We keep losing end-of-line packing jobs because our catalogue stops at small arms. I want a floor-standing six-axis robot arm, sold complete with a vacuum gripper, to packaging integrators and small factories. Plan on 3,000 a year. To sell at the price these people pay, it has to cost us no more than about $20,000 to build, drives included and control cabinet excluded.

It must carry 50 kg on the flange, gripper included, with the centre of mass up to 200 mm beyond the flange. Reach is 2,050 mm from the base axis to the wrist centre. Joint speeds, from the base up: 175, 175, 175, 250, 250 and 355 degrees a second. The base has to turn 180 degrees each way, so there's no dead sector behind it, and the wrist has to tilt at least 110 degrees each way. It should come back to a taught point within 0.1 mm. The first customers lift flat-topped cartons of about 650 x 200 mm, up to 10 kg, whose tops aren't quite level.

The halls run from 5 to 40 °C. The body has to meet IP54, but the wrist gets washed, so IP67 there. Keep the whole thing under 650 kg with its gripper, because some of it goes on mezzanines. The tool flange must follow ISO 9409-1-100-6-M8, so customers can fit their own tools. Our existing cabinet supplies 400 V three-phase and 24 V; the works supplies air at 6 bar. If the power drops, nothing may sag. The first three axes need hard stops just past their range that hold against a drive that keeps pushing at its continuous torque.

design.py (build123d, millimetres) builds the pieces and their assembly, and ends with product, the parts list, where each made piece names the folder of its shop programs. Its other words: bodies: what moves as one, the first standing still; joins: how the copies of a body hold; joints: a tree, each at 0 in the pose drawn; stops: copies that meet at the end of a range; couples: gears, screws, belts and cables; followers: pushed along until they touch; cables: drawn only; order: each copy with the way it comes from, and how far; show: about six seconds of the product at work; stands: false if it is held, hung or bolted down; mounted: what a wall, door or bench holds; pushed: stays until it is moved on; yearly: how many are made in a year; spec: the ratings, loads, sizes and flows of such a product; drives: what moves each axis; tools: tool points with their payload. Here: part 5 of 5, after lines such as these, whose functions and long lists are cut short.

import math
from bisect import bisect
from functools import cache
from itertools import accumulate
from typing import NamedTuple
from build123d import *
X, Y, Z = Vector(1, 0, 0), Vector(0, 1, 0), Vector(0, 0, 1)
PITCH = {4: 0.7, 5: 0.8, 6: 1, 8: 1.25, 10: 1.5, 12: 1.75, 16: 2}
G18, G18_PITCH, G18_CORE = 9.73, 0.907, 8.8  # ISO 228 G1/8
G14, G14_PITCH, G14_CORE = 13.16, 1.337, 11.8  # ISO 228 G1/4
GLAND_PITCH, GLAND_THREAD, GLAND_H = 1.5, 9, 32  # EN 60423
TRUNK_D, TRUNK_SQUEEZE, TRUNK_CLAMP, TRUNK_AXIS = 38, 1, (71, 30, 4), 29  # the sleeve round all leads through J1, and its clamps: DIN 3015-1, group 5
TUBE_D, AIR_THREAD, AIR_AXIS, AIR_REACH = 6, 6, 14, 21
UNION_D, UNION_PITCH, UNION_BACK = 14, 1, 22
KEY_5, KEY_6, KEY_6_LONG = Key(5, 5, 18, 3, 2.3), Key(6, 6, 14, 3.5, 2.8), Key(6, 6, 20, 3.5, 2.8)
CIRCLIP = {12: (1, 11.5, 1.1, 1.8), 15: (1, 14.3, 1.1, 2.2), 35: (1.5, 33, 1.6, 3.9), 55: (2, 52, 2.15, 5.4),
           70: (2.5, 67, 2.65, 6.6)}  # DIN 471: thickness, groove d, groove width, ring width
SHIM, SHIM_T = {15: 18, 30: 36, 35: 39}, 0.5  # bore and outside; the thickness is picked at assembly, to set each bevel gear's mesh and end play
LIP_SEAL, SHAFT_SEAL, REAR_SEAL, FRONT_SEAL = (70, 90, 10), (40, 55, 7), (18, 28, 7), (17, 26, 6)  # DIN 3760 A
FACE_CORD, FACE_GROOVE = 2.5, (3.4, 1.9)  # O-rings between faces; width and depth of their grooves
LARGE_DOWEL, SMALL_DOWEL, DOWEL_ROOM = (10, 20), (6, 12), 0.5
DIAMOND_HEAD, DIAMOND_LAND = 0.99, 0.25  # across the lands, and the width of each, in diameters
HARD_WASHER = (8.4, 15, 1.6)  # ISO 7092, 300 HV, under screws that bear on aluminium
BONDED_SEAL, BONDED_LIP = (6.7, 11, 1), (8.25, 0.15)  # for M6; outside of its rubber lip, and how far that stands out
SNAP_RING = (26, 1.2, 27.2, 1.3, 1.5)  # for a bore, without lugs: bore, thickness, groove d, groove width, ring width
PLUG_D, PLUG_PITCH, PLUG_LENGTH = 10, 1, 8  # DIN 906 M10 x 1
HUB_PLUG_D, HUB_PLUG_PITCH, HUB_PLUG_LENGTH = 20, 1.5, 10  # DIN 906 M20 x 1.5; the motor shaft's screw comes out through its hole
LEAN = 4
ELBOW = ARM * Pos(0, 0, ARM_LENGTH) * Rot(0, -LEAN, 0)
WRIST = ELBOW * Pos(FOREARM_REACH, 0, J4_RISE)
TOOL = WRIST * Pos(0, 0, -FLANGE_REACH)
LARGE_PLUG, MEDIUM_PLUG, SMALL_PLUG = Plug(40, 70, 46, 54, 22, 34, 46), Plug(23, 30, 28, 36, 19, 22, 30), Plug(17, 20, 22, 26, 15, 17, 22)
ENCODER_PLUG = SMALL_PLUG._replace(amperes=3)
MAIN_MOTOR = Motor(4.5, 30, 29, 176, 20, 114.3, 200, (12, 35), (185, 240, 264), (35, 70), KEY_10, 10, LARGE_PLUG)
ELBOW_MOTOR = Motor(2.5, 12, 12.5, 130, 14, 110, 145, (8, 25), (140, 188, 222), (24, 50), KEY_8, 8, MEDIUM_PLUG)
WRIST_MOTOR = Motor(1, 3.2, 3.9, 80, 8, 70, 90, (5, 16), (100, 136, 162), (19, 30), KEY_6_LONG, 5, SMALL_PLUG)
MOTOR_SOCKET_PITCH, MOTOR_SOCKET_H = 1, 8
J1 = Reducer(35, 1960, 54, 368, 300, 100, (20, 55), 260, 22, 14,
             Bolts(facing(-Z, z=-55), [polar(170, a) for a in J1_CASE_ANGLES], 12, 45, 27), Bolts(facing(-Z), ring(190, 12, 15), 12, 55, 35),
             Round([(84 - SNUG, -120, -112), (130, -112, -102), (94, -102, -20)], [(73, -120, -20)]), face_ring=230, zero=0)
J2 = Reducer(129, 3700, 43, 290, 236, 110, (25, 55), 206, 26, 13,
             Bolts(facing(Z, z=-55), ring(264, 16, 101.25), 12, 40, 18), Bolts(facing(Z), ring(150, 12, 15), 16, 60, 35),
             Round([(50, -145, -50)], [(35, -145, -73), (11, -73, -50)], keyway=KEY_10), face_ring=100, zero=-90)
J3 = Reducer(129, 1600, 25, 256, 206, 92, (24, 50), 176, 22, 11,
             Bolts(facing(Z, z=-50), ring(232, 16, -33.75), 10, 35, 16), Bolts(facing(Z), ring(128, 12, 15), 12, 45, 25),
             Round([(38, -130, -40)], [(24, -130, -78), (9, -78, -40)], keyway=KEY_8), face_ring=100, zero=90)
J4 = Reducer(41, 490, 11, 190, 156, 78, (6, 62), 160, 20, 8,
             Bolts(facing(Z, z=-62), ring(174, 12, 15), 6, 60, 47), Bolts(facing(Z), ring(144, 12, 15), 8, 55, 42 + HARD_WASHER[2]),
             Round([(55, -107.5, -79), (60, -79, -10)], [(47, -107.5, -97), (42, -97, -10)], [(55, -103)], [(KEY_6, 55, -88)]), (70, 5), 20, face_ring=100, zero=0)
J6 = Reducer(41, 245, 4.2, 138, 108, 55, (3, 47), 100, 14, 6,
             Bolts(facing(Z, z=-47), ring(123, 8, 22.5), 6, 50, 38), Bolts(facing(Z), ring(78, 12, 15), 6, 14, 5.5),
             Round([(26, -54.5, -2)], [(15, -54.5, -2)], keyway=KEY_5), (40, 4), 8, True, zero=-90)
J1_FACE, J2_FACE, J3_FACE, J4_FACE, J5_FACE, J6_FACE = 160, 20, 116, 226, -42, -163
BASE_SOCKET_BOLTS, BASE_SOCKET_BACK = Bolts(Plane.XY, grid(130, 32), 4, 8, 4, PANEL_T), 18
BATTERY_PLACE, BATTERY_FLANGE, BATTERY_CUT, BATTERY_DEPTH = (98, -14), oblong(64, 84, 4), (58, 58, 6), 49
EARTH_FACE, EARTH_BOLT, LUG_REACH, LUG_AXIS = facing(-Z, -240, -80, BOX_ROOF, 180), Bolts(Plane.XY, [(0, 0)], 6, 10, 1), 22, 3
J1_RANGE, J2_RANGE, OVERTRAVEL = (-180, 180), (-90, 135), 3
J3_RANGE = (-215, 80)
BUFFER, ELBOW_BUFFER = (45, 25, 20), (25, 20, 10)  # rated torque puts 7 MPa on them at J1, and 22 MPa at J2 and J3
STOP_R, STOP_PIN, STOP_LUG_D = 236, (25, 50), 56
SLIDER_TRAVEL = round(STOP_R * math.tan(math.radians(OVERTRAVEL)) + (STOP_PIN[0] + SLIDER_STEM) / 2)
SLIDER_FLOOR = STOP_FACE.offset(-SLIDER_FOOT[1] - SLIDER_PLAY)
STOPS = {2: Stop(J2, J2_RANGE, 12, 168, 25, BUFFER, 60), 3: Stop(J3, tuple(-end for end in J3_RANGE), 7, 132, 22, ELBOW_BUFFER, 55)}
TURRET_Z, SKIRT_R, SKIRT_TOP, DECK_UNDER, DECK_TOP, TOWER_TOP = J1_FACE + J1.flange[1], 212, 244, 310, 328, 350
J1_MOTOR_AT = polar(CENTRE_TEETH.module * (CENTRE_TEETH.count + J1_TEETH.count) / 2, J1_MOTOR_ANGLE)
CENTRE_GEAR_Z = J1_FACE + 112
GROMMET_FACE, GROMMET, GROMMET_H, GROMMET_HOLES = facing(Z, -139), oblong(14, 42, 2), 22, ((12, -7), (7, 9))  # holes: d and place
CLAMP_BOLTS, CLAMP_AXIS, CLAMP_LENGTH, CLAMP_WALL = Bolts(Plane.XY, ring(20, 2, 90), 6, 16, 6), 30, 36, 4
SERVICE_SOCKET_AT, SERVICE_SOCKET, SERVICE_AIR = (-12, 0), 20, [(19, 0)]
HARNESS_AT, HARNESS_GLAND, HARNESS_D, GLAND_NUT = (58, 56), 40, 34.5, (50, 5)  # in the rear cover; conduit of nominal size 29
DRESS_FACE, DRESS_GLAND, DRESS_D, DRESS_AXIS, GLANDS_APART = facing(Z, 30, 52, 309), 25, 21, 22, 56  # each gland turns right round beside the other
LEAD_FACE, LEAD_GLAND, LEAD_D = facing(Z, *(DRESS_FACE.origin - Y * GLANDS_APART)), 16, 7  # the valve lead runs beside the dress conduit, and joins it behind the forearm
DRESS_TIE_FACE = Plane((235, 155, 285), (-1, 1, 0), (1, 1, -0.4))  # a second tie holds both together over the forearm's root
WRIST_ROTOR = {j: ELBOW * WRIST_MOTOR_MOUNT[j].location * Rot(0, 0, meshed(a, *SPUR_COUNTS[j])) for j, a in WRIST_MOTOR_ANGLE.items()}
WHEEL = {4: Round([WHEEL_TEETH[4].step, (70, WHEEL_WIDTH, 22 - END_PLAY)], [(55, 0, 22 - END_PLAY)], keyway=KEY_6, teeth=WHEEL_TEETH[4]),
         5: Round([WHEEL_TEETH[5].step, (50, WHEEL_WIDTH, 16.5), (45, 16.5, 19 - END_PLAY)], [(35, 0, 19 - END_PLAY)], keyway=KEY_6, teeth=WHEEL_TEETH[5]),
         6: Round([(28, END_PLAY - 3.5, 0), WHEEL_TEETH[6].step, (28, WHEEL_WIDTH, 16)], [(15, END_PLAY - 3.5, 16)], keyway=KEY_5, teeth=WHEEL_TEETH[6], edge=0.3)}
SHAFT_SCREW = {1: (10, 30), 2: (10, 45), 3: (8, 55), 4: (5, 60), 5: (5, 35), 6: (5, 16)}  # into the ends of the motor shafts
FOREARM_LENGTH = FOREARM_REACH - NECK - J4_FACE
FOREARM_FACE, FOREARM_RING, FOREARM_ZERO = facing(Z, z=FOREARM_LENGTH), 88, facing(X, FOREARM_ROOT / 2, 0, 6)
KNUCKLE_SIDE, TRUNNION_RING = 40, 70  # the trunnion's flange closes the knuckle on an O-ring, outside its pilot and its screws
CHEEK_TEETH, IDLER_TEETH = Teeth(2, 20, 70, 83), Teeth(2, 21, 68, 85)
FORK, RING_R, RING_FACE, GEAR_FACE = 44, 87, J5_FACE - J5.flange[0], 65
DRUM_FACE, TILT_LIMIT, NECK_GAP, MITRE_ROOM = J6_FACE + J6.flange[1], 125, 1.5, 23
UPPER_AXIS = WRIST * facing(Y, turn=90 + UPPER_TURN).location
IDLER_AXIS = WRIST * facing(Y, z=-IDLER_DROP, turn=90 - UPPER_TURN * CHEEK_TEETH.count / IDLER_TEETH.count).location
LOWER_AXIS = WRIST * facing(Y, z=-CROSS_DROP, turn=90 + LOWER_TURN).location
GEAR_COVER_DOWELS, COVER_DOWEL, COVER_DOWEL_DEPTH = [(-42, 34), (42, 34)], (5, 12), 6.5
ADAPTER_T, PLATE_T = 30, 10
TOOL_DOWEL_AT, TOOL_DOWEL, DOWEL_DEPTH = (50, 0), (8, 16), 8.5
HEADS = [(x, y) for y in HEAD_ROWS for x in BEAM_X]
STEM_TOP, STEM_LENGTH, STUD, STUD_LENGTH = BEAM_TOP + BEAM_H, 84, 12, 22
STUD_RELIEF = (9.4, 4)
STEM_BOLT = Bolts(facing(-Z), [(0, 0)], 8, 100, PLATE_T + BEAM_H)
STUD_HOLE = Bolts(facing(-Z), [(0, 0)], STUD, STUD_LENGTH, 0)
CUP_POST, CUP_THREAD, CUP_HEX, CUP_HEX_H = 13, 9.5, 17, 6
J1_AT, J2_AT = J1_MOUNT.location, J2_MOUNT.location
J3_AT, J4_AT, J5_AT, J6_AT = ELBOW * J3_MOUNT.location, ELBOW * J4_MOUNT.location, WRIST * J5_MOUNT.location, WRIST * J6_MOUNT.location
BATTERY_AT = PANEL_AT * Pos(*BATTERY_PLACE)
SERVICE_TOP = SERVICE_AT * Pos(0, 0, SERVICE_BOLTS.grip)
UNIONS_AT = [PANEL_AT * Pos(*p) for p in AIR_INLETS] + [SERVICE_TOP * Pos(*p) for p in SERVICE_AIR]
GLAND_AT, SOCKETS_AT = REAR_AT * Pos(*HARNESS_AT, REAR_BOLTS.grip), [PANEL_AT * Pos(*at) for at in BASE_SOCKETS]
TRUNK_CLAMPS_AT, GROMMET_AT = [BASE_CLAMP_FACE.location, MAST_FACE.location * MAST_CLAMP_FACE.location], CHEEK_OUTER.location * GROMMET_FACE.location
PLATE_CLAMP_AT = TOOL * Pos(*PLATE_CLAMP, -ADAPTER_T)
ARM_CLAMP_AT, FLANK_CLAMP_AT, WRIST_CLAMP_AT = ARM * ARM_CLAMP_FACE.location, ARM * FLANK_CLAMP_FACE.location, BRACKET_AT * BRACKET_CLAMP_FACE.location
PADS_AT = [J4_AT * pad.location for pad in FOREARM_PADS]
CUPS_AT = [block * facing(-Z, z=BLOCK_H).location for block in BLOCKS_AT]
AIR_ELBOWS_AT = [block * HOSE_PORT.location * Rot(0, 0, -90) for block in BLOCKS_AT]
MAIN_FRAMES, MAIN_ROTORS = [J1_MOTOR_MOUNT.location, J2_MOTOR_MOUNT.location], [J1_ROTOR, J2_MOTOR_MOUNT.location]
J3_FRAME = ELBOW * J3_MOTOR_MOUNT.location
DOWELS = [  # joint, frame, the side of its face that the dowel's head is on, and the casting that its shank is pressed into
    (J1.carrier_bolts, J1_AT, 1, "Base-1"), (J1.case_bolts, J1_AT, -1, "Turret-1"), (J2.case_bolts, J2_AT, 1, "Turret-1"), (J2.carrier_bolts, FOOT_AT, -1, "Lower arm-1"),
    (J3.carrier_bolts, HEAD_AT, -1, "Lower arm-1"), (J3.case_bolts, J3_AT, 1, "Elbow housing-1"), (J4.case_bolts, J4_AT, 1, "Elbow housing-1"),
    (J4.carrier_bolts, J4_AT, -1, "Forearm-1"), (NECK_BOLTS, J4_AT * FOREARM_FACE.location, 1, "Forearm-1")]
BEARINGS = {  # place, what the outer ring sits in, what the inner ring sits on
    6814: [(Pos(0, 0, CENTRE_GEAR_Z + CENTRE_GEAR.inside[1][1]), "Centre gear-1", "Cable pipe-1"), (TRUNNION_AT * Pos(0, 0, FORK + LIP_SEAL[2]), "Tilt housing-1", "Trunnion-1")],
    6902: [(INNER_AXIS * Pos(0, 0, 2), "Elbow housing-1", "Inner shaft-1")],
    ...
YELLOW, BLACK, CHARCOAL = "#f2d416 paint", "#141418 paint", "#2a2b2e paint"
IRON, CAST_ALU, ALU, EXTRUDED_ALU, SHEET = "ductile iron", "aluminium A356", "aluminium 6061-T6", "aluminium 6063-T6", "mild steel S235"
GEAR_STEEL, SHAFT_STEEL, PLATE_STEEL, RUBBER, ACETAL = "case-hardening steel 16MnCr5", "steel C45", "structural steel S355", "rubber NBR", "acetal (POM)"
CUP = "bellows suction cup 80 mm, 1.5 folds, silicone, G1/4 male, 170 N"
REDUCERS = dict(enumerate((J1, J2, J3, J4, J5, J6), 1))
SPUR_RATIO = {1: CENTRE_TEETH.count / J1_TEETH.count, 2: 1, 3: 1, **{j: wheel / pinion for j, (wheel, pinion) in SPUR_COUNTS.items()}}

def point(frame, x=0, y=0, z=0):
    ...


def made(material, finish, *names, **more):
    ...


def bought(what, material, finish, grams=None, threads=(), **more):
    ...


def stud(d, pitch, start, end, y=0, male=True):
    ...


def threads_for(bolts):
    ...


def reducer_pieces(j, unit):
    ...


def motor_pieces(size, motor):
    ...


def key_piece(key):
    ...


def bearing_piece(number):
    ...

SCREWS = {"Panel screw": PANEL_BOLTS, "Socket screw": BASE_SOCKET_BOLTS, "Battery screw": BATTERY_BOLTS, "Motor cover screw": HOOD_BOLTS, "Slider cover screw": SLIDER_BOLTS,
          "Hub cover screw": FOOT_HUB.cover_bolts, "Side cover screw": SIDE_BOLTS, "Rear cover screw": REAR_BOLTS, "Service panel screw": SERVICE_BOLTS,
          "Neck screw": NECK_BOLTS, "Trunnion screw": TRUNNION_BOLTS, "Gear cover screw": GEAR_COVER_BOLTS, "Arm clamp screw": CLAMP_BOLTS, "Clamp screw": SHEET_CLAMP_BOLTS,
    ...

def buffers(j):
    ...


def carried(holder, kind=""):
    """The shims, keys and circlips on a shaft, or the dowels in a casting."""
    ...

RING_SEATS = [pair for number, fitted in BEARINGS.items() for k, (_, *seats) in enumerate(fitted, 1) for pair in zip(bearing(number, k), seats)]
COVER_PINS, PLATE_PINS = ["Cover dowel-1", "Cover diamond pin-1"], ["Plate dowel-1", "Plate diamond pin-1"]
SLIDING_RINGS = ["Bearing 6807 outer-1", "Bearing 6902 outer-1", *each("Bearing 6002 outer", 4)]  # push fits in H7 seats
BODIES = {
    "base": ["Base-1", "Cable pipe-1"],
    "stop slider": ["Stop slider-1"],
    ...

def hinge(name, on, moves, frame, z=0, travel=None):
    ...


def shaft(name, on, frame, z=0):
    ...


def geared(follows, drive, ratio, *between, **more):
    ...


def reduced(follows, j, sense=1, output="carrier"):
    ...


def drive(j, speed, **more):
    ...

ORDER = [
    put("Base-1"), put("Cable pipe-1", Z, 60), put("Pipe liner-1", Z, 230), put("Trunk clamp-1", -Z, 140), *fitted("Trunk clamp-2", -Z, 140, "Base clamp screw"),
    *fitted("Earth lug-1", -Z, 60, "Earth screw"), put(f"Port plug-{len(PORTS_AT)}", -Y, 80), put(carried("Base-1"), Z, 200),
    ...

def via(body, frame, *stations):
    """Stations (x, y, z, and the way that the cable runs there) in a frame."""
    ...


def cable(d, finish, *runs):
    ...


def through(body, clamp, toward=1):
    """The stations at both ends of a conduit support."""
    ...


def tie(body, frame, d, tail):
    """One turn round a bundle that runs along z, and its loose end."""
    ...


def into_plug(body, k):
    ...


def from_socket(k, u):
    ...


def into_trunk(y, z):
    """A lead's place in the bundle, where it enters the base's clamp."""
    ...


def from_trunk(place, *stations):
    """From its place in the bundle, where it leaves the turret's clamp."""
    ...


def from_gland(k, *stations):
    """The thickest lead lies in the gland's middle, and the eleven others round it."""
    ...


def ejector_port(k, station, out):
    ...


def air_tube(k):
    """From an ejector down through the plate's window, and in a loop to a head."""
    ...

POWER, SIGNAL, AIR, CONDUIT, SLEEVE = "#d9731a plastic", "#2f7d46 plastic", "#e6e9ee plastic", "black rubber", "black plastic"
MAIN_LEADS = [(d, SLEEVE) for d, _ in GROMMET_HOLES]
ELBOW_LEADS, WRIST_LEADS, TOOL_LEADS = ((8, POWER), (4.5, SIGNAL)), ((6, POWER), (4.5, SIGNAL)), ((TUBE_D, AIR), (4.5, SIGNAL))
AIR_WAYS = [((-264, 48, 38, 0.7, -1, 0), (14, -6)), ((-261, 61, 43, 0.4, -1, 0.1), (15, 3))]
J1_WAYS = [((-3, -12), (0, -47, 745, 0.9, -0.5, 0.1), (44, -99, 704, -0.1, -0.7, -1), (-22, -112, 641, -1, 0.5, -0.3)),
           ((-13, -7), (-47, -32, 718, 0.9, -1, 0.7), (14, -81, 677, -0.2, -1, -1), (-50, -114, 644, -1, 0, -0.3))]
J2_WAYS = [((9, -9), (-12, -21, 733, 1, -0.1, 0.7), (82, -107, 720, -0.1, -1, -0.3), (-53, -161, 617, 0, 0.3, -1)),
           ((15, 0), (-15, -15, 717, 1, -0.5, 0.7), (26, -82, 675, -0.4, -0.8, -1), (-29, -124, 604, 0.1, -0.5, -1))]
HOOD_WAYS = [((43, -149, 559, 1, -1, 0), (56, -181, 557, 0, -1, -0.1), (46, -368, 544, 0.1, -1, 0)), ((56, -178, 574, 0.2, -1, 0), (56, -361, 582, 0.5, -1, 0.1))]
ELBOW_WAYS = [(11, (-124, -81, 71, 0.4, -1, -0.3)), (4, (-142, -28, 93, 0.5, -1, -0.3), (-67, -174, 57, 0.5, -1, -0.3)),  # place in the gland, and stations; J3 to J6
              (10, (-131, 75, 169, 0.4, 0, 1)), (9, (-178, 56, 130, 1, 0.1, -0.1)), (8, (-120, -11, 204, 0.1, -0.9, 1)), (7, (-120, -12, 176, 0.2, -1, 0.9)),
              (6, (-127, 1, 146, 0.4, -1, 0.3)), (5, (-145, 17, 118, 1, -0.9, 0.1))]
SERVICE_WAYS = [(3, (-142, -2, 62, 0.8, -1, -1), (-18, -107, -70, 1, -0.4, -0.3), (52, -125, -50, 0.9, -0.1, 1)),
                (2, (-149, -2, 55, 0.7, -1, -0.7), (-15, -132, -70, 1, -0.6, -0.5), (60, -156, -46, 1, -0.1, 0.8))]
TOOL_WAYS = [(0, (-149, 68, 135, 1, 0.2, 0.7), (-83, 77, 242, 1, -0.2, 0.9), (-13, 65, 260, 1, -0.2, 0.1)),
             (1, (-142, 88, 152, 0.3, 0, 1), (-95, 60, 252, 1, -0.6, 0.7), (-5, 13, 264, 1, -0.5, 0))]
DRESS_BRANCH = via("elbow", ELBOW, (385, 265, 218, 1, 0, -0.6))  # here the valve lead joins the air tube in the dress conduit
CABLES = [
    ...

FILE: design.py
    *[cable(TUBE_D, AIR, via("base", union, (0, 0, -UNION_BACK, 0, 0, -1)), via("base", Location(), station), into_trunk(*place))
      for union, (station, place) in zip(UNIONS_AT, AIR_WAYS)],
    *[cable(d, finish, from_trunk(*J1_WAYS[k]), into_plug("turret", k)) for k, (d, finish) in enumerate(MAIN_LEADS)],
    *[cable(d, finish, from_trunk(*J2_WAYS[k]), via("turret", GROMMET_AT, (0, GROMMET_HOLES[k][1], GROMMET_H / 2, 1, 0, 0)), via("turret", Location(), *HOOD_WAYS[k]),
            into_plug("turret", 2 + k)) for k, (d, finish) in enumerate(MAIN_LEADS)],
    *[cable(d, finish, from_gland(*ELBOW_WAYS[k]), into_plug("elbow", 4 + k)) for k, (d, finish) in enumerate(ELBOW_LEADS + 3 * WRIST_LEADS)],
    *[cable(d, finish, from_gland(*stations), via("elbow", SERVICE_TOP, (*back, 0, 0, 1)))
      for (d, finish), stations, back in zip(TOOL_LEADS, SERVICE_WAYS, ((*SERVICE_AIR[0], -UNION_BACK), (*SERVICE_SOCKET_AT, -GLAND_THREAD)))],
    *[cable(d, finish, from_gland(*stations), via("elbow", ELBOW * face.location, (0, 0, -GLAND_THREAD, 0, 0, 1)))
      for (d, finish), stations, face in zip(TOOL_LEADS, TOOL_WAYS, (DRESS_FACE, LEAD_FACE))],
    cable(4, "red plastic", via("base", BATTERY_AT, (0, 0, -BATTERY_DEPTH, 0, 0, -1)), via("base", Location(), (-261, 72, 101, 0.1, -1, 0.2), (-287, 17, 114, -0.9, -1, 0.2)),
          via("base", SOCKETS_AT[1], (52, 0, -BASE_SOCKET_BACK, 0, 0, 1))),
    cable(4.5, "#9bbf2a plastic", from_socket(0, -28), via("base", Location(), (-290, -80, 84, 0.1, 0, 1)), via("base", EARTH_FACE.location, (LUG_REACH, 0, LUG_AXIS, -1, 0, 0))),
    cable(LEAD_D, CONDUIT, via("elbow", ELBOW * LEAD_FACE.location, (GLAND_H, 0, DRESS_AXIS, 1, 0, 0.2), (95, 20, DRESS_AXIS + 3, 1, 0.6, -0.2)),
          via("elbow", ELBOW * DRESS_TIE_FACE.location, (0, -DRESS_D / 2, 0, 0, 0, 1)), DRESS_BRANCH),
    tie("elbow", ELBOW * DRESS_TIE_FACE.location, DRESS_D + LEAD_D, DRESS_D),
    cable(DRESS_D, CONDUIT, via("elbow", ELBOW * DRESS_FACE.location, (GLAND_H, 0, DRESS_AXIS, 1, 0, 0.3)), via("elbow", ELBOW, (173, 102, 316, 1, 0.6, -0.5)),
          via("elbow", ELBOW * DRESS_TIE_FACE.location, (0, LEAD_D / 2, 0, 0, 0, 1)), DRESS_BRANCH,
          *[through("forearm", pad) for pad in PADS_AT], via("forearm", WRIST, (-191, 152, -13, 0.4, 1, -0.2), (-208, 320, -17, 0.1, 1, 0.3), (-168, 379, 14, 1, 0.5, 0.5)),
          via("wrist", WRIST, (-76, 361, 54, 1, -1, 0.3)), through("wrist", WRIST_CLAMP_AT, toward=-1), via("wrist", WRIST, (115, -2, 9, 0.7, -1, -0.1)),
          via("flange", WRIST, (223, -211, -138, 0.3, 0.3, -1), (254, -164, -188, 0.4, 1, -0.3)), through("flange", PLATE_CLAMP_AT)),
    *[cable(d, finish, via("flange", PLATE_CLAMP_AT, (8 * k - 4, CLAMP_LENGTH / 2, CLAMP_AXIS, 0, 1, 0), (-32 - 6 * k, 50 + 12 * k, CLAMP_AXIS - 3, -1, 0, 0)), ejector_port(1, 3 - k, -1))
      for k, (d, finish) in enumerate(TOOL_LEADS)],
    *[cable(d, finish, ejector_port(1, k, 1), via("flange", TOOL, (0, 90 + 12 * k, 12 - ADAPTER_T, -1, 0, 0)), ejector_port(0, 3 - k, -1)) for k, (d, finish) in enumerate(TOOL_LEADS)],
    *[air_tube(k) for k in range(len(HEADS))]]

product = {
    "name": "Six-axis handling robot, 50 kg, 2,050 mm, with vacuum gripper",
    "yearly": 3000,
    "pieces": {
        **made(IRON, CHARCOAL, "Base"), **made(IRON, YELLOW, "Turret", "Lower arm"),
        **made(CAST_ALU, YELLOW, "Motor cover", "Elbow housing", "Forearm", "Wrist housing", "Tilt housing", "Gear cover"), **made(CAST_ALU, BLACK, "Wrist cover"),
        **made(SHEET, YELLOW, "Side cover", "Rear cover", "Shoulder cover", "Elbow hub cover"),
        **made(SHEET, "zinc steel", "Connector panel", "Service panel", "Conduit bracket"), **made(PLATE_STEEL, "blackened steel", "Slider cover", "J2 stop", "J3 stop"),
        **made(RUBBER, "black rubber", "Panel gasket", "Side gasket", "Rear gasket", "Service gasket"),
        **made(GEAR_STEEL, "ground steel", "Centre gear", "J1 pinion", *[f"J{j} {gear}" for j in WHEEL for gear in ("pinion", "wheel")],
               "Tilt pinion", "Tilt gear", "Input pinion", "Mitre pinion", "Flange pinion", "Cheek gear", "Idler gear"),
        **made(SHAFT_STEEL, "bright steel", "Cable pipe", "Outer shaft", "Inner shaft", "Outer coupling", "Inner coupling", "Cartridge", "Trunnion", "Bearing sleeve", "Idler pin"),
        **made(SHAFT_STEEL, "blackened steel", "Tool flange", "Stop slider"),
        **made(ALU, "aluminium", "Gripper adapter", "Gripper plate"), **made(EXTRUDED_ALU, "aluminium", "Gripper beam"),
        **made(ALU, "aluminium", "Head stem", threads=[stud(STUD, PITCH[STUD], STEM_LENGTH + STUD_RELIEF[1], STEM_LENGTH + STUD_LENGTH), *threads_for(STEM_BOLT)]),
        **made(ALU, "aluminium", "Head block", threads=threads_for(STUD_HOLE)), **made(ACETAL, "white plastic", "Pipe liner", "Trunk guide"),
        **made(SHEET, "zinc steel", "Trunk bracket"),
        **{name: piece for j, unit in REDUCERS.items() for name, piece in reducer_pieces(j, unit).items()},
        **motor_pieces("Main", MAIN_MOTOR), **motor_pieces("Elbow", ELBOW_MOTOR), **motor_pieces("Wrist", WRIST_MOTOR),
        **{name: {"bought": f"ISO4762 M{bolts.size}x{bolts.length}", "finish": "blackened steel"} for name, bolts in SCREWS.items()},
        **{f"J{j} shaft screw": {"bought": f"ISO4762 M{size}x{length}", "finish": "blackened steel"} for j, (size, length) in SHAFT_SCREW.items()},
        **{f"Bearing {number} {side}": bearing_piece(number) for number in BEARINGS for side in ("outer", "inner")},
        **{f"Circlip {d}": bought(f"shaft circlip DIN 471 {d} x {t}, groove {groove} x {width}", "spring steel", "blackened spring steel", flexible=True)
           for d, (t, groove, width, _) in CIRCLIP.items()},
        "Snap ring": bought("snap ring for bores, without lugs, {} x {}, groove {} x {}".format(*SNAP_RING), "spring steel", "blackened spring steel", flexible=True),
        **{f"Shim {d}": bought(f"precision shim ring {d} x {outside} x {SHIM_T}, from a set in steps of 0.05", "spring steel", "bright steel") for d, outside in SHIM.items()},
        **{f"{name} O ring": {"bought": f"ORING {bore}x{FACE_CORD}"}
           for name, bore in (("Base", J1.face_ring), ("Carrier", J2.face_ring), ("Neck", FOREARM_RING), ("Trunnion", TRUNNION_RING))},
        **{f"Idler seal {part}": bought("bonded seal M6, {} x {} x {}, nitrile, 400 bar".format(*BONDED_SEAL), *look)
           for part, look in (("ring", ("steel", "zinc steel")), ("lip", (RUBBER, "black rubber")))},
        **{name: {"bought": "ISO2338 {}x{}".format(*size)} for name, size in (("Cover dowel", COVER_DOWEL), ("Plate dowel", TOOL_DOWEL), ("Stop pin", STOP_PIN))},
        **{name: bought(f"hardened diamond locating pin, shank {d} p6, head {DIAMOND_HEAD * d:g}, {length} long", "bearing steel", "ground steel")
           for name, (d, length) in (("Large dowel", LARGE_DOWEL), ("Small dowel", SMALL_DOWEL), ("Tool dowel", TOOL_DOWEL),
                                     ("Cover diamond pin", COVER_DOWEL), ("Plate diamond pin", TOOL_DOWEL))},
        **{name: bought("rotary shaft seal {} x {} x {}, type A, nbr".format(*size), "rubber", "black rubber", grams)
           for name, size, grams in (("Lip seal", LIP_SEAL, 55), ("Shaft seal", SHAFT_SEAL, 16), ("Rear shaft seal", REAR_SEAL, 5), ("Front shaft seal", FRONT_SEAL, 4))},
        "Key 5": key_piece(KEY_5), "Key 6": key_piece(KEY_6),
        "Beam nut": {"bought": "ISO4032 M8"},
        "Hard washer": bought("hardened plain washer {} x {} x {}, 300 HV".format(*HARD_WASHER), "steel", "blackened steel"),
        **{name: bought("buffer block {} x {} x {}, cast polyurethane rubber 60 Shore D".format(*size), "rubber", "black rubber")
           for name, size in (("Buffer", BUFFER), ("Elbow buffer", ELBOW_BUFFER))},
        "Stop dowel": bought("hardened dowel pin ISO 8734 {} m6 x {}".format(*LARGE_DOWEL), "bearing steel", "ground steel"),
        "J1 pinion washer": bought("shaft end washer 10.5 x 45 x 4", "steel", "blackened steel"), "Pinion washer": bought("shaft end washer 5.3 x 26 x 2.5", "steel", "blackened steel"),
        "Port plug": bought("taper screw plug DIN906 M10x1", "steel", "zinc steel", 4, [stud(PLUG_D, PLUG_PITCH, 0, -PLUG_LENGTH)]),

        "Hub plug": bought("taper screw plug DIN906 M20x1.5", "steel", "zinc steel", 20, [stud(HUB_PLUG_D, HUB_PLUG_PITCH, 0, -HUB_PLUG_LENGTH)]),
        "Earth lug": bought("crimp ring terminal M6 for 6 mm2", "copper", "nickel", 3),
        "Base socket": bought("heavy-duty connector, bulkhead housing 24 B with keyed modules, 500 V, 6 contacts of 70 A, 3 of 40 A, 12 of 16 A and earth", "aluminium", "grey paint", 420),
        "Signal socket": bought("heavy-duty connector, bulkhead housing 24 B with keyed modules, 72 contacts of 10 A and earth", "aluminium", "grey paint", 360),
        "Battery box": bought("panel battery box for four C cells, 1 A fuse", "PP", "black plastic", 60), "Battery lid": bought("panel battery box for four C cells, 1 A fuse", "PP", "black plastic", 20),
        "Cell": bought("alkaline cell LR14, 1.5 V", "steel", "nickel", 66),
        "Air union": bought("push-in bulkhead union M14x1, 6 mm tube, 10 bar", "brass", "nickel", 30, [stud(UNION_D, UNION_PITCH, 0, -UNION_BACK)]),
        "Air elbow": bought("push-in elbow G1/8, 6 mm tube, swivelling, 10 bar", "brass", "black plastic", 14, [stud(G18, G18_PITCH, 0, -AIR_THREAD)]),
        "Service socket": bought("circular panel socket M20, 8 poles, 24 V 4 A", "brass", "nickel", 45, [stud(SERVICE_SOCKET, GLAND_PITCH, 0, -GLAND_THREAD)]),
        **{name: bought(f"angled keyed servo plug M{plug.thread}, {poles} poles, {volts} V {plug.amperes} A continuous", "zinc", "nickel", grams,
                        [stud(plug.thread, MOTOR_SOCKET_PITCH, 0, MOTOR_SOCKET_H, male=False)])
           for name, plug, poles, volts, grams in (("Large motor plug", LARGE_PLUG, 6, 630, 380), ("Medium motor plug", MEDIUM_PLUG, 6, 630, 110),
                                                   ("Small motor plug", SMALL_PLUG, 6, 630, 45), ("Encoder plug", ENCODER_PLUG, 8, 60, 45))},
        "Harness gland": bought(f"divisible conduit gland M{HARNESS_GLAND} for {HARNESS_D} mm conduit", "PA6", "black plastic", 35, [stud(HARNESS_GLAND, GLAND_PITCH, 0, -GLAND_THREAD)]),
        "Gland nut": bought(f"divisible gland lock nut M{HARNESS_GLAND}", "PA6", "black plastic", 6, [stud(HARNESS_GLAND, GLAND_PITCH, 0, GLAND_NUT[1], male=False)]),
        "Lead gland": bought(f"swivel elbow cable gland M{LEAD_GLAND} with moulded-on face seal, for {LEAD_D} mm cable", "PA6", "black plastic", 12,
                             [stud(LEAD_GLAND, GLAND_PITCH, 0, -GLAND_THREAD)]),
        "Dress gland": bought(f"swivel conduit elbow gland M{DRESS_GLAND} with moulded-on face seal, for {DRESS_D} mm conduit", "PA6", "black plastic", 22,
                              [stud(DRESS_GLAND, GLAND_PITCH, 0, -GLAND_THREAD)]),
        **{f"{size} {part}": bought(f"ribbed conduit support with snap-on lid for {d} mm conduit", "PA6", "black plastic")
           for size, d in (("Harness", HARNESS_D), ("Dress", DRESS_D)) for part in ("clamp", "clamp lid")},
        "Trunk clamp": bought(f"half of a ribbed cable clamp DIN 3015-1, group 5, for {TRUNK_D} mm", "PA6", "black plastic"),
        "Lead grommet": bought("split slide-in cable grommet for two cables of {} and {} mm".format(*[d for d, _ in GROMMET_HOLES]), RUBBER, "black rubber"),
        "Cup fitting": bought(CUP, "brass", "nickel", 27.6, [stud(G14, G14_PITCH, 0, CUP_THREAD)]), "Suction cup": bought(CUP, "silicone rubber", "translucent white", 39, flexible=True),
        "Ejector block": bought("vacuum ejector manifold, four stations with normally open 24 V air valves, non-return valves and vacuum switches", "aluminium", "light grey plastic", 380)},
    "bodies": {name: copies + [race for race, seat in RING_SEATS if seat in copies] + [part for copy in copies for part in carried(copy)] for name, copies in BODIES.items()},
    # Screws are class 12.9; in and on aluminium they are tightened as class 8.8. They take thread locker, and the gear cover's joint liquid sealant; neither is listed
    "joins": [*[[race, seat, "press"] for race, seat in RING_SEATS if race not in SLIDING_RINGS],
              *[[pin, casting, "press"] for casting in dict.fromkeys(casting for *_, casting in DOWELS) for pin in carried(casting)],
              *[[f"Stop dowel-{j - 1}", f"J{j} stop-1", "press"] for j in STOPS],
              *[[a, b, "press"] for a, b in (("Cable pipe-1", "Base-1"), ("Pipe liner-1", "Cable pipe-1"),
                                             ("Lip seal-1", "Turret-1"), ("Lip seal-2", "Tilt housing-1"), ("Bearing sleeve-1", "Tilt housing-1"),
                                             ("Stop pin-1", "Turret-1"), *[(pin, "Tilt housing-1") for pin in COVER_PINS],
                                             ("Shaft seal-1", "Forearm-1"), ("Shaft seal-2", "Forearm-1"), ("Cartridge-1", "Wrist housing-1"),
                                             ("Rear shaft seal-1", "Outer shaft-1"), ("Front shaft seal-1", "Outer shaft-1"),
                                             ("Tilt gear-1", "J5 reducer input-1"), ("Flange pinion-1", "J6 reducer input-1"))],
              *[[pin, "Gripper adapter-1", "press"] for pin in ("Tool dowel-1", *PLATE_PINS)],
              *[[pad, seat, "glue"] for j, seat in enumerate(("Base-1", "J2 stop-1", "J3 stop-1"), 1) for pad in buffers(j)],
              *[[*carried(seat, "Circlip"), seat, "snap"] for seat in ("J4 reducer input-1", "Inner shaft-1", "Input pinion-1", "Mitre pinion-1", "Mitre pinion-2", "Idler pin-1")],
              ["Snap ring-1", "Outer shaft-1", "snap"]],
    # The ranges are the controller's, for the bare arm. With this gripper and its conduit on, the limits of J4 and J6 are set to 180 degrees each way,
    # and the wrist's tilt to 110 degrees, or less where J6 turns the conduit's clamp toward the forearm.
    "joints": [
        hinge("J1", "base", "turret", Location(), TURRET_Z, list(J1_RANGE)),
        hinge("J2", "turret", "lower arm", J2_AT, -J2.length / 2, [end - LEAN for end in J2_RANGE]),
        hinge("J3", "lower arm", "elbow", J3_AT, -J3.length / 2, [end + LEAN for end in J3_RANGE]),
        hinge("J4", "elbow", "forearm", J4_AT, -J4.length / 2, [-360, 360]),
        hinge("J5", "forearm", "wrist", J5_AT, -J5_FACE, [-TILT_LIMIT - 90, TILT_LIMIT - 90]),
        hinge("J6", "wrist", "flange", J6_AT, -J6.length / 2, [-360, 360]),
        {"name": "stop slider", "type": "slide", "on": "base", "moves": "stop slider", "at": point(SLIDER_FLOOR.location), "axis": list(Y), "range": [-SLIDER_TRAVEL, SLIDER_TRAVEL]},
        shaft("J1 input", "turret", Location(), CENTRE_GEAR_Z), shaft("J1 rotor", "turret", Pos(*J1_MOTOR_AT), TOWER_TOP),
        shaft("J2 rotor", "turret", MAIN_ROTORS[1]), shaft("J3 rotor", "elbow", J3_FRAME), *[shaft(f"J{j} rotor", "elbow", WRIST_ROTOR[j]) for j in WHEEL],
        shaft("J4 input", "elbow", J4_AT, -J4.length), shaft("outer shaft", "forearm", J4_AT, FOREARM_LENGTH), shaft("inner shaft", "forearm", J4_AT, FOREARM_LENGTH),
        shaft("J5 input", "forearm", J5_AT), shaft("upper cross shaft", "forearm", UPPER_AXIS, FORK), shaft("idler", "wrist", IDLER_AXIS, IDLER_TEETH.start),
        shaft("lower cross shaft", "wrist", LOWER_AXIS, FORK), shaft("J6 input", "wrist", J6_AT, -J6.length)],
    "followers": [{"joint": "stop slider", "between": ["Stop slider-1", "Stop pin-1"], "pushed": True}],
    "stops": [*[{"joint": "stop slider", "at": side * SLIDER_TRAVEL, "between": ["Stop slider-1", pad]} for side, pad in zip((-1, 1), buffers(1))],
              *[{"joint": "J2", "at": end - LEAN + side * OVERTRAVEL, "between": ["Lower arm-1", pad]} for side, end, pad in zip((-1, 1), J2_RANGE, buffers(2)[::-1])],
              *[{"joint": "J3", "at": end + LEAN + side * OVERTRAVEL, "between": [pad, "Lower arm-1"]} for side, end, pad in zip((-1, 1), J3_RANGE, buffers(3))]],
    "couples": [
        reduced("J1 input", 1, -1), geared("J1 rotor", "J1 input", -SPUR_RATIO[1], "J1 pinion-1", "Centre gear-1"),
        reduced("J2 rotor", 2), reduced("J3 rotor", 3),
        reduced("J4 input", 4), geared("J4 rotor", "J4 input", -SPUR_RATIO[4], "J4 pinion-1", "J4 wheel-1"),
        reduced("J5 input", 5, -1, "case"), geared("outer shaft", "J5 input", -1, "Tilt pinion-1", "Tilt gear-1"), geared("J5 rotor", "outer shaft", -SPUR_RATIO[5], "J5 pinion-1", "J5 wheel-1"),
        reduced("J6 input", 6), geared("lower cross shaft", "J6 input", -1, "Mitre pinion-2", "Flange pinion-1"),
        geared("idler", "lower cross shaft", -CHEEK_TEETH.count / IDLER_TEETH.count, "Idler gear-1", "Cheek gear-2"),
        geared("upper cross shaft", "idler", -IDLER_TEETH.count / CHEEK_TEETH.count, "Cheek gear-1", "Idler gear-1"),
        geared("inner shaft", "upper cross shaft", 1, "Input pinion-1", "Mitre pinion-1"), geared("J6 rotor", "inner shaft", -SPUR_RATIO[6], "J6 pinion-1", "J6 wheel-1")],
    # Rated is what each motor holds for good at low speed. Under full load J1 to J3 reach their top speed for the seconds of a move only, at a back-EMF of 285 V.
    # The J6 motor turns with J4 as well as with J5
    "drives": [drive(1, 175), drive(2, 175), drive(3, 175), drive(4, 250), drive(5, 250, **{"with": "J4"}), drive(6, 355, **{"with": "J5"})],
    "tools": [{"on": "Tool flange-1", "at": point(TOOL), "payload_kg": 50}],
    "cables": CABLES,
    "order": ORDER,
    "show": [{"move": {"J2": 28, "J3": 4, "J5": -32}, "seconds": 1.2},
             {"move": {"J2": 0, "J3": -10, "J5": 10}, "seconds": 0.9},
             {"move": {"J1": -95, "J2": -15, "J3": -25, "J4": 90, "J5": -120, "J6": -45}, "seconds": 1.5},
             {"move": {"J1": 90, "J2": 10, "J3": -10, "J4": 0, "J5": 0, "J6": -90}, "seconds": 1.8},
             {"move": {"J2": 35, "J3": -5, "J5": -30}, "seconds": 0.9},
             {"move": {"J1": 0, "J2": 0, "J3": 0, "J5": 0, "J6": 0}, "seconds": 1.2}],
    "stands": False,
    "mounted": ["Base-1"],
    "spec": {"grams": 580000,
             "mates": [["Tool flange-1", "PCD 100"]],
             "flows": [{"of": "air", "bar": 0.6, "in": point(CUPS_AT[0]), "out": point(AIR_ELBOWS_AT[0], AIR_REACH - 2, 0, AIR_AXIS), "bore": 3}]}}
